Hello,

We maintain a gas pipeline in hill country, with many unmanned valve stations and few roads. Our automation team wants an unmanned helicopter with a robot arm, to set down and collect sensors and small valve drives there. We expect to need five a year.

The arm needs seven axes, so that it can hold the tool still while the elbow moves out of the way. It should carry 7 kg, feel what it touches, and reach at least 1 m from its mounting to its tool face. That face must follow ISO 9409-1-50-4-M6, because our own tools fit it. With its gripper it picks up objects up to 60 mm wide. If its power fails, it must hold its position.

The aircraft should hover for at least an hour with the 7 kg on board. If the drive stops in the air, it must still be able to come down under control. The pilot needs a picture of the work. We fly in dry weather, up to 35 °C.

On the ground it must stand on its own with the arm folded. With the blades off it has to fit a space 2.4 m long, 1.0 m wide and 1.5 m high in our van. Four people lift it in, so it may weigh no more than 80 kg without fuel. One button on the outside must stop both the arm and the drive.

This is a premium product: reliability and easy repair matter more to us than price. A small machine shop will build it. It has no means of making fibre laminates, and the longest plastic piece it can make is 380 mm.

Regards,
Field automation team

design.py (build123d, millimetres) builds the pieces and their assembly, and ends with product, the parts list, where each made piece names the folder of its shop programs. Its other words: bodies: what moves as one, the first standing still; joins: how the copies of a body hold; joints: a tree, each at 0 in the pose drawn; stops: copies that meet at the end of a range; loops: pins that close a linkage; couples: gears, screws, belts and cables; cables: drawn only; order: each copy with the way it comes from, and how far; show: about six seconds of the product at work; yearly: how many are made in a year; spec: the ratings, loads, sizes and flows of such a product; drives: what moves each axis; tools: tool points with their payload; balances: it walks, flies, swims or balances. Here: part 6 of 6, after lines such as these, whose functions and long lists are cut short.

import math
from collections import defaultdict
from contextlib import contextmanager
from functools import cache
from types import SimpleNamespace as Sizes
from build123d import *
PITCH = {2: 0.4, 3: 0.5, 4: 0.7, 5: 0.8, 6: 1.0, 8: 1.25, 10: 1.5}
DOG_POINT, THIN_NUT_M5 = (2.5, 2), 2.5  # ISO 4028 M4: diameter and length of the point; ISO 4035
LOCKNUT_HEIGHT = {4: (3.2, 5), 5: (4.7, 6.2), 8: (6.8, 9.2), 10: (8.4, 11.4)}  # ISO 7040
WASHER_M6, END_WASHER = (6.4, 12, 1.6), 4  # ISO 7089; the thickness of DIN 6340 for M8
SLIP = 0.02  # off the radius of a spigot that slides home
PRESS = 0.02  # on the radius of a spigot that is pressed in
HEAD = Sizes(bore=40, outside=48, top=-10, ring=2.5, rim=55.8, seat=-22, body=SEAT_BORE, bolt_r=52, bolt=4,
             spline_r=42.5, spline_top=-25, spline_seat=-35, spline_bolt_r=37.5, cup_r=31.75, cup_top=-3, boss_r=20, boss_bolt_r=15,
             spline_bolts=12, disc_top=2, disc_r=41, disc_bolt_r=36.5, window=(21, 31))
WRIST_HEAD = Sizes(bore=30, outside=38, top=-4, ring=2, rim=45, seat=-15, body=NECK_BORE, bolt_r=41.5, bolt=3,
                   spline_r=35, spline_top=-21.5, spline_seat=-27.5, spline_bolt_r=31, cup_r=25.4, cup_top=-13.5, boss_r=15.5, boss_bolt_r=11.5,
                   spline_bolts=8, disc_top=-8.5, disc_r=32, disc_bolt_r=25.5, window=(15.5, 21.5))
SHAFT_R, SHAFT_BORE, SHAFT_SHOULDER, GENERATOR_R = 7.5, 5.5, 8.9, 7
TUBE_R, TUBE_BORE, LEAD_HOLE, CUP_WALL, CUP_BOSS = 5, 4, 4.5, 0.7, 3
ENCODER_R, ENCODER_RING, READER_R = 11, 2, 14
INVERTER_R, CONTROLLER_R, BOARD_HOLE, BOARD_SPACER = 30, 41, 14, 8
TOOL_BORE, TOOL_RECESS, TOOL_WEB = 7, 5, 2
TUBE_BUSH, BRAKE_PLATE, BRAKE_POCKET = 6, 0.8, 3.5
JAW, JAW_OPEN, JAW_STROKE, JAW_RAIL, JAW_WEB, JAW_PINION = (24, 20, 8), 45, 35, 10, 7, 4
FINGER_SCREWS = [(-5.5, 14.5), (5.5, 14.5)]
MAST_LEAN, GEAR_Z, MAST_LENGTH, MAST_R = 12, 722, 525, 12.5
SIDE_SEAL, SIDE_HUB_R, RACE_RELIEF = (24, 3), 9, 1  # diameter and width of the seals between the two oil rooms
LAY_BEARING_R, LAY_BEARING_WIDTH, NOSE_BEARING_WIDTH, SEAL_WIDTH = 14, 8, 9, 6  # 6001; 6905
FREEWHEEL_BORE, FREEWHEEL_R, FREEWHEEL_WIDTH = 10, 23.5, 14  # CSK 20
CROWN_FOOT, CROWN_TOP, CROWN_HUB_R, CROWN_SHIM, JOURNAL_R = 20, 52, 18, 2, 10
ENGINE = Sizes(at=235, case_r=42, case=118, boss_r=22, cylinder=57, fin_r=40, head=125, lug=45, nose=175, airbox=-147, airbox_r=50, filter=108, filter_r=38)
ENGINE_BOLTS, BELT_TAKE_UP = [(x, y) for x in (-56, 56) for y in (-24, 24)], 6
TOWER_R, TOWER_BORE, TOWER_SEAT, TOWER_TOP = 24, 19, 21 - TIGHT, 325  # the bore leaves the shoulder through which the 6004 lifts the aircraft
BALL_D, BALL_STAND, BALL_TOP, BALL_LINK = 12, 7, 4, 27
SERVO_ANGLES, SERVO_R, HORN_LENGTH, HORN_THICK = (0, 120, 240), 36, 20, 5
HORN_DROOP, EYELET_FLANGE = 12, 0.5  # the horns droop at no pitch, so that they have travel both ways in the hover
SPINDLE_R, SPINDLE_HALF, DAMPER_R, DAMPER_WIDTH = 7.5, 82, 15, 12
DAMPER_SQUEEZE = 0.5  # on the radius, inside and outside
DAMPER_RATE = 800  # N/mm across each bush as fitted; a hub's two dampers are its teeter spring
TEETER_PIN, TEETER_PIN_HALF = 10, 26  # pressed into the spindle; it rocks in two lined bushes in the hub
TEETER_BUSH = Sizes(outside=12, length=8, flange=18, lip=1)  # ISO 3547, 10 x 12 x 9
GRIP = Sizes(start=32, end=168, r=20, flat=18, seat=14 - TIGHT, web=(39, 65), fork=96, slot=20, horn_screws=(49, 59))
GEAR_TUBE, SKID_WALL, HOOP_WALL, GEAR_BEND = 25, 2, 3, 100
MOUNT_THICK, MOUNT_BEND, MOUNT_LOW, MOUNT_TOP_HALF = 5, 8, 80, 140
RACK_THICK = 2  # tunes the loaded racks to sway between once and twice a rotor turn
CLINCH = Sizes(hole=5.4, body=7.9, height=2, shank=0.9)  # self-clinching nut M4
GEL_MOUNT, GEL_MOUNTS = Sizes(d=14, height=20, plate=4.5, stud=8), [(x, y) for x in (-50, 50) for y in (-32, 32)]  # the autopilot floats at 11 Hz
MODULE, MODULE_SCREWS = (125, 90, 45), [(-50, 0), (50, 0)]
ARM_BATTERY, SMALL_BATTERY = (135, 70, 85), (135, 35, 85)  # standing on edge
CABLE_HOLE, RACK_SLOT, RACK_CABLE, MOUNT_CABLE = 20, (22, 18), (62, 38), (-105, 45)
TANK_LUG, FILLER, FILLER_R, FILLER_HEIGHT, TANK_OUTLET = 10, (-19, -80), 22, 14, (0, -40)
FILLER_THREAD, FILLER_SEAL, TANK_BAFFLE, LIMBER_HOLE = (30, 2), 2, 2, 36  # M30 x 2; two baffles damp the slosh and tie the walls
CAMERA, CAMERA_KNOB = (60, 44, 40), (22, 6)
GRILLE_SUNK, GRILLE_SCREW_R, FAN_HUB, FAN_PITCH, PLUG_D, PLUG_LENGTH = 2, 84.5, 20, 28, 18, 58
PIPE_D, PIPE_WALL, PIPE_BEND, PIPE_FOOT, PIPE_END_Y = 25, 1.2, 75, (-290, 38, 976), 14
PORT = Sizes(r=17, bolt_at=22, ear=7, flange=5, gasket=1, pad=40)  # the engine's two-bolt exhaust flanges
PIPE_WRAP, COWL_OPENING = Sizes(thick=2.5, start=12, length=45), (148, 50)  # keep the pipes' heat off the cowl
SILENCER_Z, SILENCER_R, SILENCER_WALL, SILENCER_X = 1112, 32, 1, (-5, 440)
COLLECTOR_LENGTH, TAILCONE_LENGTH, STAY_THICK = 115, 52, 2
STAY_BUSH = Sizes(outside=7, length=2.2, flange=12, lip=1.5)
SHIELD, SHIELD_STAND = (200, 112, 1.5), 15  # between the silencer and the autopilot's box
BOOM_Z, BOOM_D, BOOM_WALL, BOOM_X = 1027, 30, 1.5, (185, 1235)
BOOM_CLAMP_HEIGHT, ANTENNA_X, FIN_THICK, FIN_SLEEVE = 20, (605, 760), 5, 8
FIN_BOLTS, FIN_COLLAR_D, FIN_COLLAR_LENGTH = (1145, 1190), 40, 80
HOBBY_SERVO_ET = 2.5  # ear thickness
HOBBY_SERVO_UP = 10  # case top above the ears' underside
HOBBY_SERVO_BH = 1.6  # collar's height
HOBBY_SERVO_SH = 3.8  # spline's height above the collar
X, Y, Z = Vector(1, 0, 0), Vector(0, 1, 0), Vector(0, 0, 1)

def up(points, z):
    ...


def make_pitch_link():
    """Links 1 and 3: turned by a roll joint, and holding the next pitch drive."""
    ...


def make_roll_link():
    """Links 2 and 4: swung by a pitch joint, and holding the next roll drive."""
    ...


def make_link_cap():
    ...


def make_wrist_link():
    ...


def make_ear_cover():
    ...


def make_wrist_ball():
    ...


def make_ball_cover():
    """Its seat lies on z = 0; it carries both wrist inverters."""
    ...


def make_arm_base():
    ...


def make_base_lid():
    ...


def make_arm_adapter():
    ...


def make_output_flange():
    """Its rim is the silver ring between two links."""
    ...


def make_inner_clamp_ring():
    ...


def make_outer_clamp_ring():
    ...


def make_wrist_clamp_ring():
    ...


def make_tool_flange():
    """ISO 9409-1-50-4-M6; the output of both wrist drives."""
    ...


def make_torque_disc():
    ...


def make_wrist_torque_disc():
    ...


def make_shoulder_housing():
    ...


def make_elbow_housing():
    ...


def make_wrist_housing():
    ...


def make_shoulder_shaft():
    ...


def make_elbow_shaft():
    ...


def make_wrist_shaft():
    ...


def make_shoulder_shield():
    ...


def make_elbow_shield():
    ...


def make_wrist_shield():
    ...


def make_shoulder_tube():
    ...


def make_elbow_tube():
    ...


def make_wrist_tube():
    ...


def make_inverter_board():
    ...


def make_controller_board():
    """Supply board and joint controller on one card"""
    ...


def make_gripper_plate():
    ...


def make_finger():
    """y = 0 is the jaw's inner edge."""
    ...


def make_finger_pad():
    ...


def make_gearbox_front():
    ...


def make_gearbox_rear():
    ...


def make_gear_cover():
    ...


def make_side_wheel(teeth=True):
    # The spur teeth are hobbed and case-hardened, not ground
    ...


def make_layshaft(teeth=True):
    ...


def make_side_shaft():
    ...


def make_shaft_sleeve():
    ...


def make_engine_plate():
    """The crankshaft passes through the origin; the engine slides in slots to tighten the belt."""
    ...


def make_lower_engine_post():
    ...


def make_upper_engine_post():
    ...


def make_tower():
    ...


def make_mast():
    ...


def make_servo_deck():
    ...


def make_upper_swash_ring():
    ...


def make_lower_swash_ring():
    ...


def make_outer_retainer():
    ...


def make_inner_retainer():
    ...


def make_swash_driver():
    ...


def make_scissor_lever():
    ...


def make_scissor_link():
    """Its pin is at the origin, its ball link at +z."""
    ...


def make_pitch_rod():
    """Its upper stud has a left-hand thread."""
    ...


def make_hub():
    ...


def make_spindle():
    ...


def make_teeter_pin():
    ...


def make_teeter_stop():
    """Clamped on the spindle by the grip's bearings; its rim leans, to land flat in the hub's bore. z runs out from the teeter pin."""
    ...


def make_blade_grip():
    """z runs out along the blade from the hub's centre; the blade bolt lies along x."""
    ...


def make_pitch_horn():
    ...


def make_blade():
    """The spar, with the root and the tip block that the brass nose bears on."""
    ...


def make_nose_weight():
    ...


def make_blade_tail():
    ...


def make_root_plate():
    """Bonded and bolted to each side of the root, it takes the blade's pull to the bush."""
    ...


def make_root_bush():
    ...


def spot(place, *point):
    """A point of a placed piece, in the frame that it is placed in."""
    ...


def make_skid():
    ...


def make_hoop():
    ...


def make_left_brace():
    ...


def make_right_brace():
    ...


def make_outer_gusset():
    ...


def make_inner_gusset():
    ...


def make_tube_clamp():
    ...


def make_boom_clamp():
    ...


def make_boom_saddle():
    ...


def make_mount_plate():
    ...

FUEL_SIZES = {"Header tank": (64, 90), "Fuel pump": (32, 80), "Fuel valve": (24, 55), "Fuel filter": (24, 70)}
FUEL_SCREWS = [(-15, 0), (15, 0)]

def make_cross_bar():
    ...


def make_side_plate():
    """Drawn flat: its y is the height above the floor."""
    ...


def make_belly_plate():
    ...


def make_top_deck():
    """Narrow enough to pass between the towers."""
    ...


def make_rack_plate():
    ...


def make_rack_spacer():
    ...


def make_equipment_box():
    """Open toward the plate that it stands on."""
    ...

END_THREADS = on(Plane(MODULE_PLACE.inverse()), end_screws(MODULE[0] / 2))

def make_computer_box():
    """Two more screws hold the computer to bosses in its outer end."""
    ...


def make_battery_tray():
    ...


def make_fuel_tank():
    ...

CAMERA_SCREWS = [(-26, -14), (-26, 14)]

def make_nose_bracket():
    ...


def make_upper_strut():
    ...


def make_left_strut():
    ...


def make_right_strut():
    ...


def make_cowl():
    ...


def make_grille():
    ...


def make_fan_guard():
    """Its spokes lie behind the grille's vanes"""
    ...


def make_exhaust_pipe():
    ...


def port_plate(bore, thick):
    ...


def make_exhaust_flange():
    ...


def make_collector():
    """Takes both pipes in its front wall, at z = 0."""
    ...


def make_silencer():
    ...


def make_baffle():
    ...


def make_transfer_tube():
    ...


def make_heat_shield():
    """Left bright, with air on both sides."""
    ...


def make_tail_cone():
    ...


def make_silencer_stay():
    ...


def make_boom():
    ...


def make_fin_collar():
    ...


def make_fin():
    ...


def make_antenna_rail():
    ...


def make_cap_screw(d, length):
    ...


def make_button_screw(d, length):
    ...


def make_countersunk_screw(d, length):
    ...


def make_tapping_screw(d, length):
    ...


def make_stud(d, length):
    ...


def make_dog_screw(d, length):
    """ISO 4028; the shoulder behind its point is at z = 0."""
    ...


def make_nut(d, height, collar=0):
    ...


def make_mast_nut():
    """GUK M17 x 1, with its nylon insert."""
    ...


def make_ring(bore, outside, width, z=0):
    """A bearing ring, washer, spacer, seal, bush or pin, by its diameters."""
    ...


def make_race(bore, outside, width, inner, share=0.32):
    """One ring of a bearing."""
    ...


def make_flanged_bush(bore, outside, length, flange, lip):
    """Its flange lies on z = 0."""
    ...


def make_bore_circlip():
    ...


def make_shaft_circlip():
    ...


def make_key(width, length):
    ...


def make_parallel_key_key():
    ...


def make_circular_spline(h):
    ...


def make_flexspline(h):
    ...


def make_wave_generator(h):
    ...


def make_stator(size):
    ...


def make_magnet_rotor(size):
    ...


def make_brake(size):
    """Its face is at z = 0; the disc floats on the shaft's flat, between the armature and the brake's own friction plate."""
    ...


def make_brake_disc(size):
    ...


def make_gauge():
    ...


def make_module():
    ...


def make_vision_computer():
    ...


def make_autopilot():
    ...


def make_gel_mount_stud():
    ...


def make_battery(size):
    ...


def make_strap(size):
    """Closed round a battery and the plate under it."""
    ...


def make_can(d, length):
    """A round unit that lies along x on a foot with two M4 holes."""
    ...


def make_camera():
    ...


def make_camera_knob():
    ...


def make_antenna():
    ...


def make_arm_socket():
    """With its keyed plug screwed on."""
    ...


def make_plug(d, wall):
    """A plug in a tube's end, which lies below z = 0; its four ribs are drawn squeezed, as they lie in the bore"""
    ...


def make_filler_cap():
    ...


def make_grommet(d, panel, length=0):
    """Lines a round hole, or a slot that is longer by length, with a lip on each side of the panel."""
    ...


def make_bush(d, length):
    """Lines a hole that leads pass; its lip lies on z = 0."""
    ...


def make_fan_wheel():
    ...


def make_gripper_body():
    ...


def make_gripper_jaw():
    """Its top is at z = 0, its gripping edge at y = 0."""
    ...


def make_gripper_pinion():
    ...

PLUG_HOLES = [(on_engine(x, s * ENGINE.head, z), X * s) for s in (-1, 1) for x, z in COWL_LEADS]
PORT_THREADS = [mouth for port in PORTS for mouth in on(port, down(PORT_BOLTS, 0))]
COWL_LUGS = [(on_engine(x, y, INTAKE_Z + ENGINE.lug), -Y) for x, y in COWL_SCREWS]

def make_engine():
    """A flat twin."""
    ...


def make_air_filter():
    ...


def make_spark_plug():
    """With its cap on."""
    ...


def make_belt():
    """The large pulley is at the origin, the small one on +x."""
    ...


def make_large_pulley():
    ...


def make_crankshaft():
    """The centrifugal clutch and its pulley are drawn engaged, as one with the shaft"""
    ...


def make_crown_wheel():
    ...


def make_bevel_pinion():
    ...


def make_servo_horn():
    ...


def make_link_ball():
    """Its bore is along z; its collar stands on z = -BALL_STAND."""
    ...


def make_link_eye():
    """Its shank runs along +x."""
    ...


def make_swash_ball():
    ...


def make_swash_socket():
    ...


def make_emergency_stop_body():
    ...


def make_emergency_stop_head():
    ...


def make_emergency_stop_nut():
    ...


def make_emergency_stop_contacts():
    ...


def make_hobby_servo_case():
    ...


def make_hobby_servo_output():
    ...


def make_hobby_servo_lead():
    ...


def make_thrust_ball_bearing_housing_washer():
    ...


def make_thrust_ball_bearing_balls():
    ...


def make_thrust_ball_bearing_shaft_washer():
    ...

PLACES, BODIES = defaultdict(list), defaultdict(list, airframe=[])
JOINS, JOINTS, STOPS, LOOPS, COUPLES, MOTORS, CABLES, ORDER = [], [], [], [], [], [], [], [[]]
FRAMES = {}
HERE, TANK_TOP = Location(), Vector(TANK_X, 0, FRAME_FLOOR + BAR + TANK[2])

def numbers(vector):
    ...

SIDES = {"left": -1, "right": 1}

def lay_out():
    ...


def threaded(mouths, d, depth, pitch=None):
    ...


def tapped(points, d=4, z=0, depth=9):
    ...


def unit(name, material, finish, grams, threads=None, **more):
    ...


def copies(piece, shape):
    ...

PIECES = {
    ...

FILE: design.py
    "Ball cover": {"folder": "ball_cover", "material": "PA12", "finish": "black paint"},
    "Ear cover": {"folder": "ear_cover", "material": "PA12", "finish": "#f0641e paint"},
    "Gripper plate": {"folder": "gripper_plate", "material": "aluminium 6061-T6", "finish": "#c9bd6a paint"},
    "Red finger": {"folder": "finger", "material": "aluminium 6061-T6", "finish": "#a8202c paint"},
    "White finger": {"folder": "finger", "material": "aluminium 6061-T6", "finish": "#e4e2d6 paint"},
    "Finger pad": {"folder": "finger_pad", "material": "rubber", "finish": "grey rubber"},
    "Base lid": {"folder": "base_lid", "material": "aluminium 6061-T6", "finish": "aluminium"},
    "Blade": {"folder": "blade", "material": "ash", "finish": "#dcdee0 paint"},
    "Nose weight": {"folder": "nose_weight", "material": "brass C360", "finish": "#dcdee0 paint"},
    "Blade tail": {"folder": "blade_tail", "material": "spruce", "finish": "#dcdee0 paint"},
    "Root plate": {"folder": "root_plate", "material": "aluminium 7075-T6", "finish": "#dcdee0 paint"},
    "Root bush": {"folder": "root_bush", "material": "stainless steel 304", "finish": "stainless steel"},
    "Round grommet": unit("rubber grommet for a 24 mm hole, 5 mm panel", "rubber", "black rubber", 2, flexible=True),
    "Skid plug": unit("ribbed plug for tube 25 x 2", "LDPE", "black plastic", 3),
    "Cap screw M5x50": {"bought": "ISO4762 M5x50"},
    "Locknut M5": {"bought": "ISO7040 M5"},
    "Cap screw M5x20": {"bought": "ISO4762 M5x20"},
    "Button screw M5x10": {"bought": "ISO7380 M5x10"},
    "6201 outer ring": {"bought": "BEARING 6201"},
    "6201 inner ring": {"bought": "BEARING 6201"},
    "Key 4x14": unit("parallel key DIN6885 A 4 x 4 x 14, steel C45", "steel C45", "steel", 1.7),
    "Bevel pinion": unit("straight bevel gear pair, module 2, 16 and 60 teeth, hardened and lapped", "case-hardened steel", "steel", 90),
    "6004 outer ring": {"bought": "BEARING 6004"},
    "6004 inner ring": {"bought": "BEARING 6004"},
    "Bore circlip": unit("bore circlip DIN 472 42 x 1.75, groove 44.5 x 1.85", "spring steel", "blackened spring steel", 5.4, flexible=True),
    "6905 outer ring": unit("ball bearing 6905, 25 x 42 x 9", "bearing steel", "ground steel", 28),
    "6905 inner ring": unit("ball bearing 6905, 25 x 42 x 9", "bearing steel", "ground steel", 14),
    "Shaft seal": unit("radial shaft seal 25 x 42 x 6, FKM", "rubber FKM", "black rubber", 9),
    "Crown shim": unit("shim ring 20 x 28 x 2, steel, DIN 988", "steel", "steel", 4.7),
    "Key 6x28": unit("parallel key DIN6885 A 6 x 6 x 28, steel C45", "steel C45", "steel", 7.55),
    "Crown wheel": unit("straight bevel gear pair, module 2, 16 and 60 teeth, hardened and lapped", "case-hardened steel", "steel", 790),
    "Mast nut": unit("self-locking slotted nut GUK M17 x 1", "steel", "zinc steel", 20, threaded(up([(0, 0)], 0), 17, 8.7, 1)),
    "Dowel 5x20": {"bought": "ISO2338 5x20"},
    "Cap screw M5x16": {"bought": "ISO4762 M5x16"},
    "Side seal": unit("sealing ring 18 x 24 x 3, single lip, FKM", "rubber FKM", "black rubber", 1.5),
    "Locknut M10": {"bought": "ISO7040 M10"},
    "6001 outer ring": {"bought": "BEARING 6001"},
    "6001 inner ring": {"bought": "BEARING 6001"},
    "Cap screw M6x140": {"bought": "ISO4762 M6x140"},
    "Sealing ring": unit("flat sealing ring DIN 7603 8 x 12 x 1, copper, for M8", "copper", "copper", 0.5),
    "Breather plug": unit("breather and filler plug M8 with sintered vent", "brass", "brass", 9, [{"male": True, "d": 8, "pitch": PITCH[8], "from": [0, 0, 0], "to": [0, 0, -10]}]),
    "Button screw M8x10": {"bought": "ISO7380 M8x10"},
    "Large pulley": unit("toothed pulley 8M, 45 teeth, 28 wide, finished bore 47", "aluminium", "aluminium", 350),
    "Freewheel": unit("sprag freewheel CSK 20 with its own ball race, 20 x 47 x 14, 50 N m", "bearing steel", "steel", 110),
    "End washer": unit("heavy washer DIN 6340, 8.4 x 23 x 4, tempered", "steel C45", "blackened steel", 11),
    "Cap screw M8x20": {"bought": "ISO4762 M8x20"},
    "Stop button body": unit("emergency stop button 16 mm, 30 mm head, twist release, 2 NC", "pa6", "black plastic", 5, [{"male": True, "d": 16, "pitch": 1, "from": [0, 0, -9.5], "to": [0, 0, -0.5]}]),
    "Stop button head": unit("emergency stop button 16 mm, 30 mm head, twist release, 2 NC", "pa6", "red plastic", 6),
    "Stop button nut": unit("emergency stop button 16 mm, 30 mm head, twist release, 2 NC", "pa6", "grey plastic", 1.5, [{"male": False, "d": 16, "pitch": 1, "from": [0, 0, -5.9], "to": [0, 0, -2]}]),
    "Stop button contacts": unit("emergency stop button 16 mm, 30 mm head, twist release, 2 NC", "pa6", "grey plastic", 5),
    "Oval grommet": unit("oval rubber grommet 40 x 18, 2 mm panel", "rubber", "black rubber", 2, flexible=True),
    "Arm battery": unit("lithium battery pack 13S 48 V 5 Ah with protection and thermistor", "lithium cells in a case", "#3a3c40 plastic", 1600),
    "Long strap": unit("hook-and-loop strap with buckle 20 x 450", "nylon webbing", "black fabric", 9, flexible=True),
    "Arm power unit": unit("power unit 48 V 15 A with contactor, brake chopper and fuse", "aluminium", "aluminium", 450, tapped(MODULE_SCREWS)),
    "Button screw M4x8": {"bought": "ISO7380 M4x8"},
    "Clinch nut M4": {"bought": "CLINCH M4"},
    "Avionics battery": unit("lithium battery pack 4S 14.8 V 8 Ah with protection and thermistor", "lithium cells in a case", "#3a3c40 plastic", 780),
    "Short strap": unit("hook-and-loop strap with buckle 20 x 350", "nylon webbing", "black fabric", 7, flexible=True),
    "Vision computer": unit("embedded vision computer 12 V 25 W", "aluminium", "aluminium", 600, tapped(MODULE_SCREWS) + threaded(END_THREADS, 4, 9)),
    "Button screw M4x30": {"bought": "ISO7380 M4x30"},
    "Button screw M5x12": {"bought": "ISO7380 M5x12"},
    "Arm computer": unit("embedded real-time computer 12 V 25 W", "aluminium", "aluminium", 600, tapped(MODULE_SCREWS)),
    "Engine controller": unit("engine control unit with starter-generator stage, stop loop and fuse 12 V", "aluminium", "aluminium", 250, tapped(MODULE_SCREWS)),
    "Engine battery": unit("lithium battery pack 3S 11.1 V 10 Ah with protection and thermistor", "lithium cells in a case", "#3a3c40 plastic", 740),
    "Servo power unit": unit("dual regulator 7.4 V 25 A and 12 V 8 A with fuses", "aluminium", "aluminium", 250, tapped(MODULE_SCREWS)),
    "Data radio": unit("data radio 2.4 GHz 12 V 6 W", "aluminium", "aluminium", 250, tapped(MODULE_SCREWS)),
    "Header tank": unit("header tank 0.25 l for petrol", "HDPE", "#a3a37c plastic", 90, tapped(FUEL_SCREWS)),
    "Fuel pump": unit("petrol pump with 3 bar regulator 12 V 25 W", "aluminium", "aluminium", 150, tapped(FUEL_SCREWS)),
    "Fuel valve": unit("fuel solenoid valve 12 V 3 W, normally closed", "brass", "brass", 60, tapped(FUEL_SCREWS)),
    "Fuel filter": unit("fuel filter 40 micron", "aluminium", "aluminium", 35, tapped(FUEL_SCREWS)),
    "Filler seal": unit("flat seal 30 x 40 x 2, FKM", "rubber FKM", "black rubber", 2),
    "Filler cap": unit("screw filler cap M30 x 2 with vent valve, for petrol", "aluminium", "black paint", 35, [{"male": True, "d": FILLER_THREAD[0], "pitch": FILLER_THREAD[1], "from": [0, 0, 0], "to": [0, 0, -FILLER_HEIGHT]}]),
    "Stud M6x20": {"bought": "ROD M6x20"},
    "Cap screw M6x25": {"bought": "ISO4762 M6x25"},
    "Cap screw M6x16": {"bought": "ISO4762 M6x16"},
    "Engine": unit("two-stroke flat-twin petrol motor 157 cc, 10.6 kW at 7125 rpm, with injection, twin ignition, starter-generator and clutch pulley", "aluminium", "#7d8064 paint", 3900, tapped(ENGINE_BOLTS, 6, 0, 10) + threaded(COWL_LUGS, 5, 10) + threaded(PORT_THREADS, 5, 12) + threaded(PLUG_HOLES, 10, 10, 1)),
    "Crankshaft": unit("two-stroke flat-twin petrol motor 157 cc, 10.6 kW at 7125 rpm, with injection, twin ignition, starter-generator and clutch pulley", "alloy steel", "steel", 1400, [{"male": True, "d": 10, "pitch": PITCH[10], "from": [0, 0, ENGINE.nose + FAN_HUB - 1], "to": [0, 0, ENGINE.nose + FAN_HUB + 13]}]),
    "Air filter": unit("two-stroke flat-twin petrol motor 157 cc, 10.6 kW at 7125 rpm, with injection, twin ignition, starter-generator and clutch pulley", "aluminium and cotton gauze", "#8d7590 paint", 90),
    "Washer M6": {"bought": "ISO7089 M6"},
    "Belt": unit("timing belt round-tooth 8 mm, 20 wide, endless, 712 long, 89 teeth, carbon cords", "rubber", "black rubber", 68, flexible=True),
    "Spark plug": unit("spark plug M10 x 1 with screened cap", "steel and ceramic", "black rubber", 30, [{"male": True, "d": 10, "pitch": 1, "from": [0, 0, 0], "to": [0, 0, -9]}]),
    "Fan wheel": unit("axial impeller 156 mm, 7 blades, bore 12 with keyway", "aluminium", "#55585a paint", 190),
    "Tapping screw 3.5x19": {"bought": "TAPPING 3.5x19"},
    "Dog screw M4x8": unit("set screw with dog point ISO 4028 M4 x 8, with locking patch", "steel", "blackened steel", 0.5, [{"male": True, "d": 4, "pitch": PITCH[4], "from": [0, 0, 0], "to": [0, 0, 6]}]),
    "Servo": unit("hobby servo standard 65 g, digital, 270 deg, 3.2 N m", "pa6, glass-filled", "black plastic", 63.8),
    "Servo output": unit("hobby servo standard 65 g, digital, 270 deg, 3.2 N m", "brass", "brass", 1.2, tapped([(0, 0)], 3, HOBBY_SERVO_UP + HOBBY_SERVO_BH + HOBBY_SERVO_SH, -HOBBY_SERVO_SH - 1)),
    "Servo lead": unit("hobby servo standard 65 g, digital, 270 deg, 3.2 N m", "copper wire in pvc", "red plastic", 0.2),
    "Servo eyelet": unit("flanged servo eyelet 3.2 x 4.3 x 2.5, flange 8", "brass", "brass", 0.3),
    "Cap screw M3x10": {"bought": "ISO4762 M3x10"},
    "Servo horn": unit("aluminium horn for a 25-tooth spline, 20 mm, tapped M5", "aluminium", "#1e1f21 paint", 3, tapped([(HORN_LENGTH, 0)], 5, 0, HORN_THICK)),
    "Button screw M3x6": {"bought": "ISO7380 M3x6"},
    "Swash socket": unit("spherical plain bearing 25 x 42 x 20, PTFE lined", "steel", "steel", 55),
    "Swash ball": unit("spherical plain bearing 25 x 42 x 20, PTFE lined", "bearing steel", "chrome", 55),
    "6810 outer ring": unit("thin section bearing 50 x 65 x 7, radial, 6.1 kN", "bearing steel", "ground steel", 32),
    "6810 inner ring": unit("thin section bearing 50 x 65 x 7, radial, 6.1 kN", "bearing steel", "ground steel", 20),
    "Button screw M3x8": {"bought": "ISO7380 M3x8"},
    "Stud M5x30": {"bought": "ROD M5x30"},
    "Thin nut M5": {"bought": "ISO4035 M5"},
    "Link eye": unit("ball link M5 with stand-off ball 12, bore 5", "steel", "blackened steel", 7, [{"male": False, "d": 5, "pitch": PITCH[5], "from": [BALL_LINK, 0, 0], "to": [BALL_LINK - 12, 0, 0]}]),
    "Link ball": unit("ball link M5 with stand-off ball 12, bore 5", "bearing steel", "chrome", 5),
    "Left-hand nut M5": unit("thin nut DIN 439 M5, left-hand", "steel", "zinc steel", 0.7, tapped([(0, 0)], 5, 0, THIN_NUT_M5)),
    "Left-hand link eye": unit("ball link M5 left-hand with stand-off ball 12, bore 5", "steel", "blackened steel", 7, threaded([((BALL_LINK, 0, 0), -X)], 5, 12)),
    "Left-hand link ball": unit("ball link M5 left-hand with stand-off ball 12, bore 5", "bearing steel", "chrome", 5),
    "Button screw M5x16": {"bought": "ISO7380 M5x16"},
    "Button screw M5x18": {"bought": "ISO7380 M5x18"},
    "Dowel 3x16": {"bought": "ISO2338 3x16"},
    "Cap screw M8x55": {"bought": "ISO4762 M8x55"},
    "Locknut M8": {"bought": "ISO7040 M8"},
    "Teeter bush": unit("flanged composite bush 10 x 12 x 9, flange 18", "mild steel strip with sintered bronze and PTFE lining", "tin-plated steel", 3.4),
    "Shaft circlip": unit("shaft circlip DIN 471 10 x 1, groove 9.6 x 1.1", "spring steel", "blackened spring steel", 0.4, flexible=True),
    "Damper": unit(f"rubber bush 14 x 31 x 12, 90 Shore A, radial rate {DAMPER_RATE} N/mm or more", "rubber NBR", "black rubber", 9),
    "6902 outer ring": {"bought": "BEARING 6902"},
    "6902 inner ring": {"bought": "BEARING 6902"},
    "Grip sleeve": unit("distance sleeve 15 x 18 x 26", "steel", "steel", 15),
    "Cap screw M4x12": {"bought": "ISO4762 M4x12"},
    "Thrust shim": unit("support ring 22 x 28 x 1", "steel", "steel", 1.8),
    "Thrust housing washer": unit("thrust ball bearing 51102, 15 x 28 x 9", "bearing steel 100Cr6", "ground steel", 8.9),
    "Thrust shaft washer": unit("thrust ball bearing 51102, 15 x 28 x 9", "bearing steel 100Cr6", "ground steel", 9.1),
    "Thrust balls": unit("thrust ball bearing 51102, 15 x 28 x 9", "bearing steel 100Cr6 balls in a pressed steel cage", "bright steel", 6.0),
    "Autopilot": unit("autopilot with inertial unit and satellite receiver 12 V 5 W", "aluminium", "aluminium", 450, tapped(GEL_MOUNTS)),
    "Gel mount stud": unit("silicone gel vibration mount 14 x 20, M4 male and female, 0.5 N/mm", "steel", "zinc steel", 2, [{"male": True, "d": 4, "pitch": PITCH[4], "from": [0, 0, GEL_MOUNT.height], "to": [0, 0, GEL_MOUNT.height + GEL_MOUNT.stud]}]),
    "Gel mount": unit("silicone gel vibration mount 14 x 20, M4 male and female, 0.5 N/mm", "silicone rubber", "blue rubber", 2.2, flexible=True),
    "Gel mount foot": unit("silicone gel vibration mount 14 x 20, M4 male and female, 0.5 N/mm", "steel", "zinc steel", 5, tapped([(0, 0)], 4, 0, GEL_MOUNT.plate)),
    "Button screw M4x6": {"bought": "ISO7380 M4x6"},
    "Standoff": unit("hexagon standoff M4 x 15, female-female, 7 across flats, stainless", "stainless steel 304", "stainless steel", 3.6, tapped([(0, 0)], 4, 0, SHIELD_STAND)),
    "Cap screw M5x25": {"bought": "ISO4762 M5x25"},
    "Cap screw M5x45": {"bought": "ISO4762 M5x45"},
    "Cap screw M5x55": {"bought": "ISO4762 M5x55"},
    "Camera": unit("industrial camera with 100 degree lens and video link 12 V 4 W", "aluminium", "black paint", 260, tapped([(CAMERA[0] / 2 - 8, y) for _, y in CAMERA_SCREWS])),
    "Camera knob": unit("industrial camera with 100 degree lens and video link 12 V 4 W", "aluminium", "#c8283c paint", 6),
    "Boom plug": unit("ribbed plug for tube 30 x 1.5", "LDPE", "black plastic", 4),
    "Stud M5x45": {"bought": "ROD M5x45"},
    "Fin sleeve": unit("distance sleeve 5.3 x 8 x 40", "aluminium", "aluminium", 3),
    "Antenna": unit("satellite navigation antenna 72 mm", "ASA", "#e8e6d2 plastic", 90, tapped([(-20, 0), (20, 0)])),
    "Exhaust gasket": unit("exhaust gasket for a two-bolt flange, 44 mm centres, graphite on steel", "steel", "blackened steel", 3),
    "Pipe wrap": unit("basalt exhaust wrap 25 wide, with stainless tie wire", "basalt fabric", "black fabric", 8, flexible=True),
    "Stay bush": unit("flanged spacer bush 5.3 x 7 x 2.2, flange 12, stainless", "stainless steel 304", "stainless steel", 1.4),
    "Hot locknut M5": unit("all-metal lock nut ISO 7042 M5, stainless", "stainless steel 304", "stainless steel", 1.3, tapped([(0, 0)], 5, 0, 5)),
    "Cap screw M5x12": {"bought": "ISO4762 M5x12"},
    "Dowel 4x16": {"bought": "ISO2338 4x16"},
    "Shoulder stator": unit("frameless torque motor 85 x 13, bore 51, 1.4 N m, 48 V", "laminated steel and copper", "copper", 332),
    "Shoulder magnet rotor": unit("frameless torque motor 85 x 13, bore 51, 1.4 N m, 48 V", "steel with neodymium magnets", "nickel", 120),
    "6802 outer ring": {"bought": "BEARING 6802"},
    "6802 inner ring": {"bought": "BEARING 6802"},
    "Tube bush": unit("polymer plain bush 10 x 11 x 6", "POM", "grey plastic", 0.15),
    "Lead bush": unit("insulating grommet bush 4.5 x 4", "PA6", "white plastic", 0.04),
    "Joint brake": unit("flat spring-applied brake 1.2 N m, 24 V, bore 15, 56 x 11", "steel", "zinc steel", 135),
    "Joint brake disc": unit("flat spring-applied brake 1.2 N m, 24 V, bore 15, 56 x 11", "steel with linings", "blackened steel", 20),
    "Motor encoder ring": unit("dual magnetic ring encoder 22, incremental and absolute 18 bit, 3.3 V", "steel", "blackened steel", 4),
    "Gear 25/160 wave generator": unit("strain wave reducer, cup component set 25 with hollow wave generator, 160 to 1, 67 N m", "alloy steel", "steel", 110),
    "Gear 25/160 circular spline": unit("strain wave reducer, cup component set 25 with hollow wave generator, 160 to 1, 67 N m", "alloy steel", "steel", 200),
    "Cap screw M4x16": {"bought": "ISO4762 M4x16"},
    "Joint roller outer ring": unit("slim crossed roller bearing 80 x 96 x 8, 15 kN", "bearing steel", "ground steel", 58),
    "Joint roller inner ring": unit("slim crossed roller bearing 80 x 96 x 8, 15 kN", "bearing steel", "ground steel", 47),
    "Strain gauge": unit("foil strain gauge 350 ohm, 45 degree grid, for steel", "polyimide", "#c98a2c plastic", 0.01),
    "Gear 25/160 flexspline": unit("strain wave reducer, cup component set 25 with hollow wave generator, 160 to 1, 67 N m", "alloy steel", "steel", 58),
    "Cap screw M5x8": {"bought": "ISO4762 M5x8"},
    "Cap screw M3x20": {"bought": "ISO4762 M3x20"},
    "Output encoder ring": unit("dual magnetic ring encoder 22, incremental and absolute 18 bit, 3.3 V", "steel", "blackened steel", 5),
    "Encoder reader": unit("dual magnetic ring encoder 22, incremental and absolute 18 bit, 3.3 V", "potted board", "green plastic", 3),
    "Board spacer": unit("round spacer M3 x 8, aluminium", "aluminium", "aluminium", 0.3),
    "Cap screw M3x25": {"bought": "ISO4762 M3x25"},
    "Cap screw M4x25": {"bought": "ISO4762 M4x25"},
    "Cap screw M3x30": {"bought": "ISO4762 M3x30"},
    "Countersunk screw M3x10": {"bought": "ISO10642 M3x10"},
    "Elbow stator": unit("frameless torque motor 70 x 10, bore 40, 0.75 N m, 48 V", "laminated steel and copper", "copper", 192),
    "Elbow magnet rotor": unit("frameless torque motor 70 x 10, bore 40, 0.75 N m, 48 V", "steel with neodymium magnets", "nickel", 72),
    "Gear 25/100 wave generator": unit("strain wave reducer, cup component set 25 with hollow wave generator, 100 to 1, 67 N m", "alloy steel", "steel", 110),
    "Gear 25/100 circular spline": unit("strain wave reducer, cup component set 25 with hollow wave generator, 100 to 1, 67 N m", "alloy steel", "steel", 200),
    "Gear 25/100 flexspline": unit("strain wave reducer, cup component set 25 with hollow wave generator, 100 to 1, 67 N m", "alloy steel", "steel", 58),
    "Cap screw M3x50": {"bought": "ISO4762 M3x50"},
    "Cap screw M3x8": {"bought": "ISO4762 M3x8"},
    "Wrist stator": unit("frameless torque motor 50 x 8, bore 26, 0.25 N m, 48 V", "laminated steel and copper", "copper", 83),
    "Wrist magnet rotor": unit("frameless torque motor 50 x 8, bore 26, 0.25 N m, 48 V", "steel with neodymium magnets", "nickel", 33),
    "Wrist brake": unit("flat spring-applied brake 0.3 N m, 24 V, bore 15, 38 x 8", "steel", "zinc steel", 42),
    "Wrist brake disc": unit("flat spring-applied brake 0.3 N m, 24 V, bore 15, 38 x 8", "steel with linings", "blackened steel", 8),
    "Gear 20/160 wave generator": unit("strain wave reducer, short cup component set 20, 160 to 1, 28 N m", "alloy steel", "steel", 40),
    "Gear 20/160 circular spline": unit("strain wave reducer, short cup component set 20, 160 to 1, 28 N m", "alloy steel", "steel", 70),
    "Gear 20/160 flexspline": unit("strain wave reducer, short cup component set 20, 160 to 1, 28 N m", "alloy steel", "steel", 20),
    "Cap screw M4x8": {"bought": "ISO4762 M4x8"},
    "Wrist roller outer ring": unit("slim crossed roller bearing 60 x 76 x 8, 11 kN", "bearing steel", "ground steel", 45),
    "Wrist roller inner ring": unit("slim crossed roller bearing 60 x 76 x 8, 11 kN", "bearing steel", "ground steel", 35),
    "Dowel 6x12": {"bought": "ISO2338 6x12"},
    "Flange bush": unit("insulating grommet bush 14 x 2", "PA6", "white plastic", 0.1),
    "Cap screw M2x12": {"bought": "ISO4762 M2x12"},
    "Button screw M3x20": {"bought": "ISO7380 M3x20"},
    "Tapping screw 2.9x19": {"bought": "TAPPING 2.9x19"},
    "Cap screw M6x12": {"bought": "ISO4762 M6x12"},
    "Gripper": unit("parallel gripper with servo motor and spring-applied brake, rack and pinion, 70 mm stroke, 140 N, 48 V", "aluminium", "#8c9094 paint", 460),
    "Gripper jaw": unit("parallel gripper with servo motor and spring-applied brake, rack and pinion, 70 mm stroke, 140 N, 48 V", "steel", "blackened steel", 55, tapped(FINGER_SCREWS, 4, 0, -7)),
    "Gripper pinion": unit("parallel gripper with servo motor and spring-applied brake, rack and pinion, 70 mm stroke, 140 N, 48 V", "steel", "steel", 2.5),
    "Cap screw M4x30": {"bought": "ISO4762 M4x30"},
    "Button screw M4x10": {"bought": "ISO7380 M4x10"},
    "Arm socket": unit("hybrid panel connector M16 with plug, 48 V 20 A, stop loop and bus", "brass", "nickel", 45, [{"male": True, "d": 16, "pitch": 1.5, "from": [0, 0, 0], "to": [0, 0, -14]}]),
    "Thin nut M16": {"bought": "ISO4035 M16x1.5"},
    "Button screw M5x30": {"bought": "ISO7380 M5x30"},
    "Cap screw M10x50": {"bought": "ISO4762 M10x50"},
}

def flying(turn, pitch, seconds, **arm):
    servos = {f"{side} servo {k}": pitch for side in SIDES for k in (1, 2, 3)}
    return {"move": {"left rotor": turn, **servos, **{name.replace("_", " "): value for name, value in arm.items()}}, "seconds": seconds, "steady": True}


SHOW = [
    flying(360, 25, 1.5, J2=30, J4=-35, J6=-70),
    flying(720, 20, 1.5, J1=10, J2=5, J3=20, J4=-35, J5=60, J6=-30, J7=90),
    flying(900, 20, 0.75, finger_1=JAW_STROKE),
    flying(1260, 30, 1.5, J1=-10, J2=0, J3=-20, J4=-20, J5=-40, J6=-10, J7=-90),
    flying(1620, 25, 1.5, **{f"J{k}": 0 for k in range(1, 8)}),
]

lay_out()

if __name__ == "__main__":
    assembly = Compound(children=[
        *copies("Skid", make_skid()),  # Skid
        *copies("Hoop", make_hoop()),  # Hoop
        *copies("Left brace", make_left_brace()),  # Left brace
        *copies("Right brace", make_right_brace()),  # Right brace
        *copies("Outer gusset", make_outer_gusset()),  # Outer gusset
        *copies("Inner gusset", make_inner_gusset()),  # Inner gusset
        *copies("Mount plate", make_mount_plate()),  # Mount plate
        *copies("Tube clamp", make_tube_clamp()),  # Tube clamp
        *copies("Belly plate", make_belly_plate()),  # Belly plate
        *copies("Cross bar", make_cross_bar()),  # Cross bar
        *copies("Gearbox rear", make_gearbox_rear()),  # Gearbox rear
        *copies("Side shaft", make_side_shaft()),  # Side shaft
        *copies("Shaft sleeve", make_shaft_sleeve()),  # Shaft sleeve
        *copies("Tower", make_tower()),  # Tower
        *copies("Mast", make_mast()),  # Mast
        *copies("Gearbox front", make_gearbox_front()),  # Gearbox front
        *copies("Side wheel", make_side_wheel()),  # Side wheel
        *copies("Layshaft", make_layshaft()),  # Layshaft
        *copies("Gear cover", make_gear_cover()),  # Gear cover
        *copies("Side plate", make_side_plate()),  # Side plate
        *copies("Rack plate", make_rack_plate()),  # Rack plate
        *copies("Equipment box", make_equipment_box()),  # Equipment box
        *copies("Computer box", make_computer_box()),  # Computer box
        *copies("Rack spacer", make_rack_spacer()),  # Rack spacer
        *copies("Fuel tank", make_fuel_tank()),  # Fuel tank
        *copies("Battery tray", make_battery_tray()),  # Battery tray
        *copies("Lower engine post", make_lower_engine_post()),  # Lower engine post
        *copies("Upper engine post", make_upper_engine_post()),  # Upper engine post
        *copies("Engine plate", make_engine_plate()),  # Engine plate
        *copies("Cowl", make_cowl()),  # Cowl
        *copies("Fan guard", make_fan_guard()),  # Fan guard
        *copies("Grille", make_grille()),  # Grille
        *copies("Servo deck", make_servo_deck()),  # Servo deck
        *copies("Upper swash ring", make_upper_swash_ring()),  # Upper swash ring
        *copies("Lower swash ring", make_lower_swash_ring()),  # Lower swash ring
        *copies("Outer retainer", make_outer_retainer()),  # Outer retainer
        *copies("Inner retainer", make_inner_retainer()),  # Inner retainer
        *copies("Scissor link", make_scissor_link()),  # Scissor link
        *copies("Scissor lever", make_scissor_lever()),  # Scissor lever
        *copies("Swash driver", make_swash_driver()),  # Swash driver
        *copies("Hub", make_hub()),  # Hub
        *copies("Spindle", make_spindle()),  # Spindle
        *copies("Teeter pin", make_teeter_pin()),  # Teeter pin
        *copies("Teeter stop", make_teeter_stop()),  # Teeter stop
        *copies("Blade grip", make_blade_grip()),  # Blade grip
        *copies("Pitch horn", make_pitch_horn()),  # Pitch horn
        *copies("Pitch rod", make_pitch_rod()),  # Pitch rod
        *copies("Top deck", make_top_deck()),  # Top deck
        *copies("Heat shield", make_heat_shield()),  # Heat shield
        *copies("Upper strut", make_upper_strut()),  # Upper strut
        *copies("Nose bracket", make_nose_bracket()),  # Nose bracket
        *copies("Leg clamp", make_tube_clamp()),  # Leg clamp
        *copies("Left strut", make_left_strut()),  # Left strut
        *copies("Right strut", make_right_strut()),  # Right strut
        *copies("Boom saddle", make_boom_saddle()),  # Boom saddle
        *copies("Boom", make_boom()),  # Boom
        *copies("Boom clamp", make_boom_clamp()),  # Boom clamp
        *copies("Fin", make_fin()),  # Fin
        *copies("Fin collar", make_fin_collar()),  # Fin collar
        *copies("Antenna rail", make_antenna_rail()),  # Antenna rail
        *copies("Silencer", make_silencer()),  # Silencer

        *copies("Baffle", make_baffle()),  # Baffle
        *copies("Transfer tube", make_transfer_tube()),  # Transfer tube
        *copies("Collector", make_collector()),  # Collector
        *copies("Tail cone", make_tail_cone()),  # Tail cone
        *copies("Exhaust pipe", make_exhaust_pipe()),  # Exhaust pipe
        *copies("Exhaust flange", make_exhaust_flange()),  # Exhaust flange
        *copies("Silencer stay", make_silencer_stay()),  # Silencer stay
        *copies("Arm adapter", make_arm_adapter()),  # Arm adapter
        *copies("Arm base", make_arm_base()),  # Arm base
        *copies("Shoulder housing", make_shoulder_housing()),  # Shoulder housing
        *copies("Shoulder shaft", make_shoulder_shaft()),  # Shoulder shaft
        *copies("Shoulder shield", make_shoulder_shield()),  # Shoulder shield
        *copies("Output flange", make_output_flange()),  # Output flange
        *copies("Outer clamp ring", make_outer_clamp_ring()),  # Outer clamp ring
        *copies("Inner clamp ring", make_inner_clamp_ring()),  # Inner clamp ring
        *copies("Torque disc", make_torque_disc()),  # Torque disc
        *copies("Shoulder tube", make_shoulder_tube()),  # Shoulder tube
        *copies("Inverter board", make_inverter_board()),  # Inverter board
        *copies("Controller board", make_controller_board()),  # Controller board
        *copies("Pitch link", make_pitch_link()),  # Pitch link
        *copies("Roll link", make_roll_link()),  # Roll link
        *copies("Elbow housing", make_elbow_housing()),  # Elbow housing
        *copies("Elbow shaft", make_elbow_shaft()),  # Elbow shaft
        *copies("Elbow shield", make_elbow_shield()),  # Elbow shield
        *copies("Elbow tube", make_elbow_tube()),  # Elbow tube
        *copies("Wrist link", make_wrist_link()),  # Wrist link
        *copies("Link cap", make_link_cap()),  # Link cap
        *copies("Wrist ball", make_wrist_ball()),  # Wrist ball
        *copies("Wrist housing", make_wrist_housing()),  # Wrist housing
        *copies("Wrist shaft", make_wrist_shaft()),  # Wrist shaft
        *copies("Wrist shield", make_wrist_shield()),  # Wrist shield
        *copies("Wrist torque disc", make_wrist_torque_disc()),  # Wrist torque disc
        *copies("Wrist tube", make_wrist_tube()),  # Wrist tube
        *copies("Wrist clamp ring", make_wrist_clamp_ring()),  # Wrist clamp ring
        *copies("Tool flange", make_tool_flange()),  # Tool flange
        *copies("Ball cover", make_ball_cover()),  # Ball cover
        *copies("Ear cover", make_ear_cover()),  # Ear cover
        *copies("Gripper plate", make_gripper_plate()),  # Gripper plate
        *copies("Red finger", make_finger()),  # Red finger
        *copies("White finger", make_finger()),  # White finger
        *copies("Finger pad", make_finger_pad()),  # Finger pad
        *copies("Base lid", make_base_lid()),  # Base lid
        *copies("Blade", make_blade()),  # Blade
        *copies("Nose weight", make_nose_weight()),  # Nose weight
        *copies("Blade tail", make_blade_tail()),  # Blade tail
        *copies("Root plate", make_root_plate()),  # Root plate
        *copies("Root bush", make_root_bush()),  # Root bush
        *copies("Round grommet", make_grommet(CABLE_HOLE + 4, MOUNT_THICK)),  # Round grommet
        *copies("Skid plug", make_plug(GEAR_TUBE, SKID_WALL)),  # Skid plug
        *copies("Cap screw M5x50", make_cap_screw(5, 50)),  # Cap screw M5x50
        *copies("Locknut M5", make_nut(5, *LOCKNUT_HEIGHT[5])),  # Locknut M5
        *copies("Cap screw M5x20", make_cap_screw(5, 20)),  # Cap screw M5x20
        *copies("Button screw M5x10", make_button_screw(5, 10)),  # Button screw M5x10
        *copies("6201 outer ring", make_race(12, 32, 10, False)),  # 6201 outer ring
        *copies("6201 inner ring", make_race(12, 32, 10, True)),  # 6201 inner ring
        *copies("Key 4x14", make_key(4, 14)),  # Key 4x14
        *copies("Bevel pinion", make_bevel_pinion()),  # Bevel pinion
        *copies("6004 outer ring", make_race(20, 42, 12, False, 0.4)),  # 6004 outer ring
        *copies("6004 inner ring", make_race(20, 42, 12, True, 0.4)),  # 6004 inner ring
        *copies("Bore circlip", make_bore_circlip()),  # Bore circlip
        *copies("6905 outer ring", make_race(25, 42, 9, False)),  # 6905 outer ring
        *copies("6905 inner ring", make_race(25, 42, 9, True)),  # 6905 inner ring
        *copies("Shaft seal", make_ring(2 * MAST_R, 2 * TOWER_SEAT, SEAL_WIDTH)),  # Shaft seal
        *copies("Crown shim", make_ring(20.1, 28, CROWN_SHIM)),  # Crown shim
        *copies("Key 6x28", make_parallel_key_key()),  # Key 6x28
        *copies("Crown wheel", make_crown_wheel()),  # Crown wheel
        *copies("Mast nut", make_mast_nut()),  # Mast nut
        *copies("Dowel 5x20", make_ring(0, 5, 20)),  # Dowel 5x20
        *copies("Cap screw M5x16", make_cap_screw(5, 16)),  # Cap screw M5x16
        *copies("Side seal", make_ring(2 * SIDE_HUB_R, *SIDE_SEAL)),  # Side seal
        *copies("Locknut M10", make_nut(10, *LOCKNUT_HEIGHT[10])),  # Locknut M10
        *copies("6001 outer ring", make_race(12, 28, 8, False)),  # 6001 outer ring
        *copies("6001 inner ring", make_race(12, 28, 8, True)),  # 6001 inner ring
        *copies("Cap screw M6x140", make_cap_screw(6, 140)),  # Cap screw M6x140
        *copies("Sealing ring", make_ring(8.2, 12, 1)),  # Sealing ring
        *copies("Breather plug", make_cap_screw(8, 10)),  # Breather plug
        *copies("Button screw M8x10", make_button_screw(8, 10)),  # Button screw M8x10
        *copies("Large pulley", make_large_pulley()),  # Large pulley
        *copies("Freewheel", make_ring(2 * FREEWHEEL_BORE, 2 * FREEWHEEL_R, FREEWHEEL_WIDTH)),  # Freewheel
        *copies("End washer", make_ring(8.4, 23, END_WASHER)),  # End washer
        *copies("Cap screw M8x20", make_cap_screw(8, 20)),  # Cap screw M8x20
        *copies("Stop button body", make_emergency_stop_body()),  # Stop button body
        *copies("Stop button head", make_emergency_stop_head()),  # Stop button head
        *copies("Stop button nut", make_emergency_stop_nut()),  # Stop button nut
        *copies("Stop button contacts", make_emergency_stop_contacts()),  # Stop button contacts
        *copies("Oval grommet", make_grommet(RACK_SLOT[1], RACK_THICK, RACK_SLOT[0])),  # Oval grommet
        *copies("Arm battery", make_battery(ARM_BATTERY)),  # Arm battery
        *copies("Long strap", make_strap(ARM_BATTERY)),  # Long strap
        *copies("Arm power unit", make_module()),  # Arm power unit
        *copies("Button screw M4x8", make_button_screw(4, 8)),  # Button screw M4x8
        *copies("Clinch nut M4", make_flanged_bush(4, CLINCH.hole, CLINCH.shank, CLINCH.body, CLINCH.height)),  # Clinch nut M4
        *copies("Avionics battery", make_battery(SMALL_BATTERY)),  # Avionics battery
        *copies("Short strap", make_strap(SMALL_BATTERY)),  # Short strap
        *copies("Vision computer", make_vision_computer()),  # Vision computer
        *copies("Button screw M4x30", make_button_screw(4, 30)),  # Button screw M4x30
        *copies("Button screw M5x12", make_button_screw(5, 12)),  # Button screw M5x12
        *copies("Arm computer", make_module()),  # Arm computer
        *copies("Engine controller", make_module()),  # Engine controller
        *copies("Engine battery", make_battery(SMALL_BATTERY)),  # Engine battery
        *copies("Servo power unit", make_module()),  # Servo power unit
        *copies("Data radio", make_module()),  # Data radio
        *copies("Header tank", make_can(*FUEL_SIZES["Header tank"])),  # Header tank
        *copies("Fuel pump", make_can(*FUEL_SIZES["Fuel pump"])),  # Fuel pump
        *copies("Fuel valve", make_can(*FUEL_SIZES["Fuel valve"])),  # Fuel valve
        *copies("Fuel filter", make_can(*FUEL_SIZES["Fuel filter"])),  # Fuel filter
        *copies("Filler seal", make_ring(FILLER_THREAD[0] + 0.2, 40, FILLER_SEAL)),  # Filler seal
        *copies("Filler cap", make_filler_cap()),  # Filler cap
        *copies("Stud M6x20", make_stud(6, 20)),  # Stud M6x20
        *copies("Cap screw M6x25", make_cap_screw(6, 25)),  # Cap screw M6x25
        *copies("Cap screw M6x16", make_cap_screw(6, 16)),  # Cap screw M6x16
        *copies("Engine", make_engine()),  # Engine
        *copies("Crankshaft", make_crankshaft()),  # Crankshaft
        *copies("Air filter", make_air_filter()),  # Air filter
        *copies("Washer M6", make_ring(*WASHER_M6)),  # Washer M6
        *copies("Belt", make_belt()),  # Belt
        *copies("Spark plug", make_spark_plug()),  # Spark plug
        *copies("Fan wheel", make_fan_wheel()),  # Fan wheel
        *copies("Tapping screw 3.5x19", make_tapping_screw(3.5, 19)),  # Tapping screw 3.5x19
        *copies("Dog screw M4x8", make_dog_screw(4, 8)),  # Dog screw M4x8
        *copies("Servo", make_hobby_servo_case()),  # Servo
        *copies("Servo output", make_hobby_servo_output()),  # Servo output
        *copies("Servo lead", make_hobby_servo_lead()),  # Servo lead
        *copies("Servo eyelet", make_flanged_bush(3.2, 4.3, HOBBY_SERVO_ET, 8, EYELET_FLANGE)),  # Servo eyelet
        *copies("Cap screw M3x10", make_cap_screw(3, 10)),  # Cap screw M3x10
        *copies("Servo horn", make_servo_horn()),  # Servo horn
        *copies("Button screw M3x6", make_button_screw(3, 6)),  # Button screw M3x6
        *copies("Swash socket", make_swash_socket()),  # Swash socket
        *copies("Swash ball", make_swash_ball()),  # Swash ball
        *copies("6810 outer ring", make_race(50, 65, 7, False)),  # 6810 outer ring
        *copies("6810 inner ring", make_race(50, 65, 7, True)),  # 6810 inner ring
        *copies("Button screw M3x8", make_button_screw(3, 8)),  # Button screw M3x8
        *copies("Stud M5x30", make_stud(5, 30)),  # Stud M5x30
        *copies("Thin nut M5", make_nut(5, THIN_NUT_M5)),  # Thin nut M5
        *copies("Link eye", make_link_eye()),  # Link eye
        *copies("Link ball", make_link_ball()),  # Link ball
        *copies("Left-hand nut M5", make_nut(5, THIN_NUT_M5)),  # Left-hand nut M5
        *copies("Left-hand link eye", make_link_eye()),  # Left-hand link eye
        *copies("Left-hand link ball", make_link_ball()),  # Left-hand link ball
        *copies("Button screw M5x16", make_button_screw(5, 16)),  # Button screw M5x16
        *copies("Button screw M5x18", make_button_screw(5, 18)),  # Button screw M5x18
        *copies("Dowel 3x16", make_ring(0, 3, 16)),  # Dowel 3x16
        *copies("Cap screw M8x55", make_cap_screw(8, 55)),  # Cap screw M8x55
        *copies("Locknut M8", make_nut(8, *LOCKNUT_HEIGHT[8])),  # Locknut M8
        *copies("Teeter bush", make_flanged_bush(TEETER_PIN, **vars(TEETER_BUSH))),  # Teeter bush
        *copies("Shaft circlip", make_shaft_circlip()),  # Shaft circlip
        *copies("Damper", make_ring(2 * (SPINDLE_R - DAMPER_SQUEEZE), 2 * (DAMPER_R + DAMPER_SQUEEZE), DAMPER_WIDTH)),  # Damper
        *copies("6902 outer ring", make_race(15, 28, 7, False)),  # 6902 outer ring
        *copies("6902 inner ring", make_race(15, 28, 7, True)),  # 6902 inner ring
        *copies("Grip sleeve", make_ring(15.1, 18, GRIP.web[1] - GRIP.web[0])),  # Grip sleeve
        *copies("Cap screw M4x12", make_cap_screw(4, 12)),  # Cap screw M4x12
        *copies("Thrust shim", make_ring(22, 28, 1)),  # Thrust shim
        *copies("Thrust housing washer", make_thrust_ball_bearing_housing_washer()),  # Thrust housing washer
        *copies("Thrust shaft washer", make_thrust_ball_bearing_shaft_washer()),  # Thrust shaft washer
        *copies("Thrust balls", make_thrust_ball_bearing_balls()),  # Thrust balls
        *copies("Autopilot", make_autopilot()),  # Autopilot
        *copies("Gel mount stud", make_gel_mount_stud()),  # Gel mount stud
        *copies("Gel mount", make_ring(0, GEL_MOUNT.d, GEL_MOUNT.height - GEL_MOUNT.plate - 1, GEL_MOUNT.plate)),  # Gel mount
        *copies("Gel mount foot", make_ring(4, GEL_MOUNT.d, GEL_MOUNT.plate)),  # Gel mount foot
        *copies("Button screw M4x6", make_button_screw(4, 6)),  # Button screw M4x6
        *copies("Standoff", make_nut(4, SHIELD_STAND)),  # Standoff
        *copies("Cap screw M5x25", make_cap_screw(5, 25)),  # Cap screw M5x25
        *copies("Cap screw M5x45", make_cap_screw(5, 45)),  # Cap screw M5x45
        *copies("Cap screw M5x55", make_cap_screw(5, 55)),  # Cap screw M5x55
        *copies("Camera", make_camera()),  # Camera
        *copies("Camera knob", make_camera_knob()),  # Camera knob
        *copies("Boom plug", make_plug(BOOM_D, BOOM_WALL)),  # Boom plug
        *copies("Stud M5x45", make_stud(5, 45)),  # Stud M5x45
        *copies("Fin sleeve", make_ring(5.3, FIN_SLEEVE, FIN_COLLAR_D)),  # Fin sleeve
        *copies("Antenna", make_antenna()),  # Antenna
        *copies("Exhaust gasket", port_plate(PIPE_D - 2 * PIPE_WALL, PORT.gasket)),  # Exhaust gasket
        *copies("Pipe wrap", make_ring(PIPE_D, PIPE_D + 2 * PIPE_WRAP.thick, PIPE_WRAP.length)),  # Pipe wrap
        *copies("Stay bush", make_flanged_bush(5.3, **vars(STAY_BUSH))),  # Stay bush
        *copies("Hot locknut M5", make_nut(5, 4, 5)),  # Hot locknut M5
        *copies("Cap screw M5x12", make_cap_screw(5, 12)),  # Cap screw M5x12
        *copies("Dowel 4x16", make_ring(0, 4, 16)),  # Dowel 4x16
        *copies("Shoulder stator", make_stator(85)),  # Shoulder stator
        *copies("Shoulder magnet rotor", make_magnet_rotor(85)),  # Shoulder magnet rotor
        *copies("6802 outer ring", make_race(15, 24, 5, False)),  # 6802 outer ring
        *copies("6802 inner ring", make_race(15, 24, 5, True)),  # 6802 inner ring
        *copies("Tube bush", make_ring(2 * TUBE_R + 0.06, 2 * (SHAFT_BORE + PRESS), TUBE_BUSH)),  # Tube bush
        *copies("Lead bush", make_bush(LEAD_HOLE, 4)),  # Lead bush
        *copies("Joint brake", make_brake(70)),  # Joint brake
        *copies("Joint brake disc", make_brake_disc(70)),  # Joint brake disc
        *copies("Motor encoder ring", make_ring(2 * (SHAFT_R + SLIP), 2 * ENCODER_R, ENCODER_RING)),  # Motor encoder ring
        *copies("Gear 25/160 wave generator", make_wave_generator(HEAD)),  # Gear 25/160 wave generator
        *copies("Gear 25/160 circular spline", make_circular_spline(HEAD)),  # Gear 25/160 circular spline
        *copies("Cap screw M4x16", make_cap_screw(4, 16)),  # Cap screw M4x16
        *copies("Joint roller outer ring", make_race(80, 96, 8, False, 0.5)),  # Joint roller outer ring
        *copies("Joint roller inner ring", make_race(80, 96, 8, True, 0.5)),  # Joint roller inner ring
        *copies("Strain gauge", make_gauge()),  # Strain gauge
        *copies("Gear 25/160 flexspline", make_flexspline(HEAD)),  # Gear 25/160 flexspline
        *copies("Cap screw M5x8", make_cap_screw(5, 8)),  # Cap screw M5x8
        *copies("Cap screw M3x20", make_cap_screw(3, 20)),  # Cap screw M3x20
        *copies("Output encoder ring", make_ring(2 * TUBE_R + 0.1, 2 * ENCODER_R, ENCODER_RING)),  # Output encoder ring
        *copies("Encoder reader", make_ring(2 * ENCODER_R + 0.6, 2 * READER_R, 2 * ENCODER_RING + 1)),  # Encoder reader
        *copies("Board spacer", make_ring(3.2, 5.5, BOARD_SPACER)),  # Board spacer
        *copies("Cap screw M3x25", make_cap_screw(3, 25)),  # Cap screw M3x25
        *copies("Cap screw M4x25", make_cap_screw(4, 25)),  # Cap screw M4x25
        *copies("Cap screw M3x30", make_cap_screw(3, 30)),  # Cap screw M3x30
        *copies("Countersunk screw M3x10", make_countersunk_screw(3, 10)),  # Countersunk screw M3x10
        *copies("Elbow stator", make_stator(70)),  # Elbow stator
        *copies("Elbow magnet rotor", make_magnet_rotor(70)),  # Elbow magnet rotor
        *copies("Gear 25/100 wave generator", make_wave_generator(HEAD)),  # Gear 25/100 wave generator
        *copies("Gear 25/100 circular spline", make_circular_spline(HEAD)),  # Gear 25/100 circular spline
        *copies("Gear 25/100 flexspline", make_flexspline(HEAD)),  # Gear 25/100 flexspline
        *copies("Cap screw M3x50", make_cap_screw(3, 50)),  # Cap screw M3x50
        *copies("Cap screw M3x8", make_cap_screw(3, 8)),  # Cap screw M3x8
        *copies("Wrist stator", make_stator(50)),  # Wrist stator
        *copies("Wrist magnet rotor", make_magnet_rotor(50)),  # Wrist magnet rotor
        *copies("Wrist brake", make_brake(50)),  # Wrist brake
        *copies("Wrist brake disc", make_brake_disc(50)),  # Wrist brake disc
        *copies("Gear 20/160 wave generator", make_wave_generator(WRIST_HEAD)),  # Gear 20/160 wave generator
        *copies("Gear 20/160 circular spline", make_circular_spline(WRIST_HEAD)),  # Gear 20/160 circular spline
        *copies("Gear 20/160 flexspline", make_flexspline(WRIST_HEAD)),  # Gear 20/160 flexspline
        *copies("Cap screw M4x8", make_cap_screw(4, 8)),  # Cap screw M4x8
        *copies("Wrist roller outer ring", make_race(60, 76, 8, False, 0.5)),  # Wrist roller outer ring
        *copies("Wrist roller inner ring", make_race(60, 76, 8, True, 0.5)),  # Wrist roller inner ring
        *copies("Dowel 6x12", make_ring(0, 6, 12)),  # Dowel 6x12
        *copies("Flange bush", make_bush(2 * TOOL_BORE, TOOL_WEB)),  # Flange bush
        *copies("Cap screw M2x12", make_cap_screw(2, 12)),  # Cap screw M2x12
        *copies("Button screw M3x20", make_button_screw(3, 20)),  # Button screw M3x20
        *copies("Tapping screw 2.9x19", make_tapping_screw(2.9, 19)),  # Tapping screw 2.9x19
        *copies("Cap screw M6x12", make_cap_screw(6, 12)),  # Cap screw M6x12
        *copies("Gripper", make_gripper_body()),  # Gripper
        *copies("Gripper jaw", make_gripper_jaw()),  # Gripper jaw
        *copies("Gripper pinion", make_gripper_pinion()),  # Gripper pinion
        *copies("Cap screw M4x30", make_cap_screw(4, 30)),  # Cap screw M4x30
        *copies("Button screw M4x10", make_button_screw(4, 10)),  # Button screw M4x10
        *copies("Arm socket", make_arm_socket()),  # Arm socket
        *copies("Thin nut M16", make_nut(16, 8)),  # Thin nut M16
        *copies("Button screw M5x30", make_button_screw(5, 30)),  # Button screw M5x30
        *copies("Cap screw M10x50", make_cap_screw(10, 50)),  # Cap screw M10x50
    ])

product = {
    "name": "Intermeshing-rotor helicopter with a seven-axis arm",
    "yearly": 5,
    "pieces": PIECES,
    "bodies": dict(BODIES),
    # Screws without a locknut take thread locker; those in the arm's drives and the rotor heads are of class 12.9.
    # Pressed dowels, seals and freewheels are drawn at their nominal size, without the oversize that holds them
    "joins": JOINS,
    # J1 to J7 have the arm's own ranges, within which its computer keeps it off the belly and the legs
    "joints": JOINTS,
    "stops": STOPS,
    "loops": LOOPS,
    "couples": COUPLES,
    "drives": MOTORS,
    "tools": [{"on": "Gripper-1", "at": numbers(spot(FRAMES["link 7"], 0, 0, 100)), "payload_kg": 7}],  # the arm's rating; in flight it is traded against fuel
    # 48 V, 15 A: two arm batteries -> arm power unit (fuse, contactor) -> base socket -> loom through J1 to J5 -> seven controllers -> gripper.
    #   Each controller reads its torque gauges, and feeds and steers one inverter (15 A) by the orange lead.
    #   Each inverter drives its motor (red lead) and its brake (blue, chopped to 24 V), and takes both encoders (grey).
    #   The stop button's first contact (yellow) opens the contactor: the drives lose power and the brakes close.
    #   The power unit's chopper burns what the joints feed back when they brake.
    # 14.8 V: avionics battery -> servo power unit -> 7.4 V, 25 A for six servos by way of the autopilot;
    #   12 V, 8 A for autopilot, antenna, radio, both computers, camera (blue) and the engine's temperature sensor (red).
    # 11.1 V, 40 A while starting: engine battery -> engine controller -> starter-generator, ignition, throttle and injector
    #   (one harness), fuel pump and fuel valve; the valve shuts without power and stops the engine.
    #   The stop button's second contact (yellow) cuts ignition, starter, pump and valve. While the rotors turn nobody goes near it:
    #   the pilot opens the same two loops by radio, through the autopilot's leads.
    #   The autopilot also opens the arm's loop before the trim limit, and closes it again at the pilot's command.
    #   Two cores of its lead to the arm computer are joined in that box straight to two of the arm power unit's lead, past the computer;
    #   they lie in series with the button's first contact.
    "cables": CABLES,
    "order": ORDER[0],
    "show": SHOW,
    "balances": True,
    "spec": {"grams": 72000,  # dry, an estimate: helicopter 40 kg, tall legs and arm mount 5, arm 16, gripper and camera 2, computers and batteries 9
             "flows": [{"of": "petrol", "bar": 0, "in": numbers(TANK_TOP + FILLER), "out": numbers(TANK_TOP + (*TANK_OUTLET, 8)), "bore": 4},
                       {"of": "exhaust gas", "bar": 0, "in": numbers(Z * 30 + PIPE_FOOT), "out": [SILENCER_X[1] + TAILCONE_LENGTH - 5, 0, SILENCER_Z], "bore": 20}]},
}
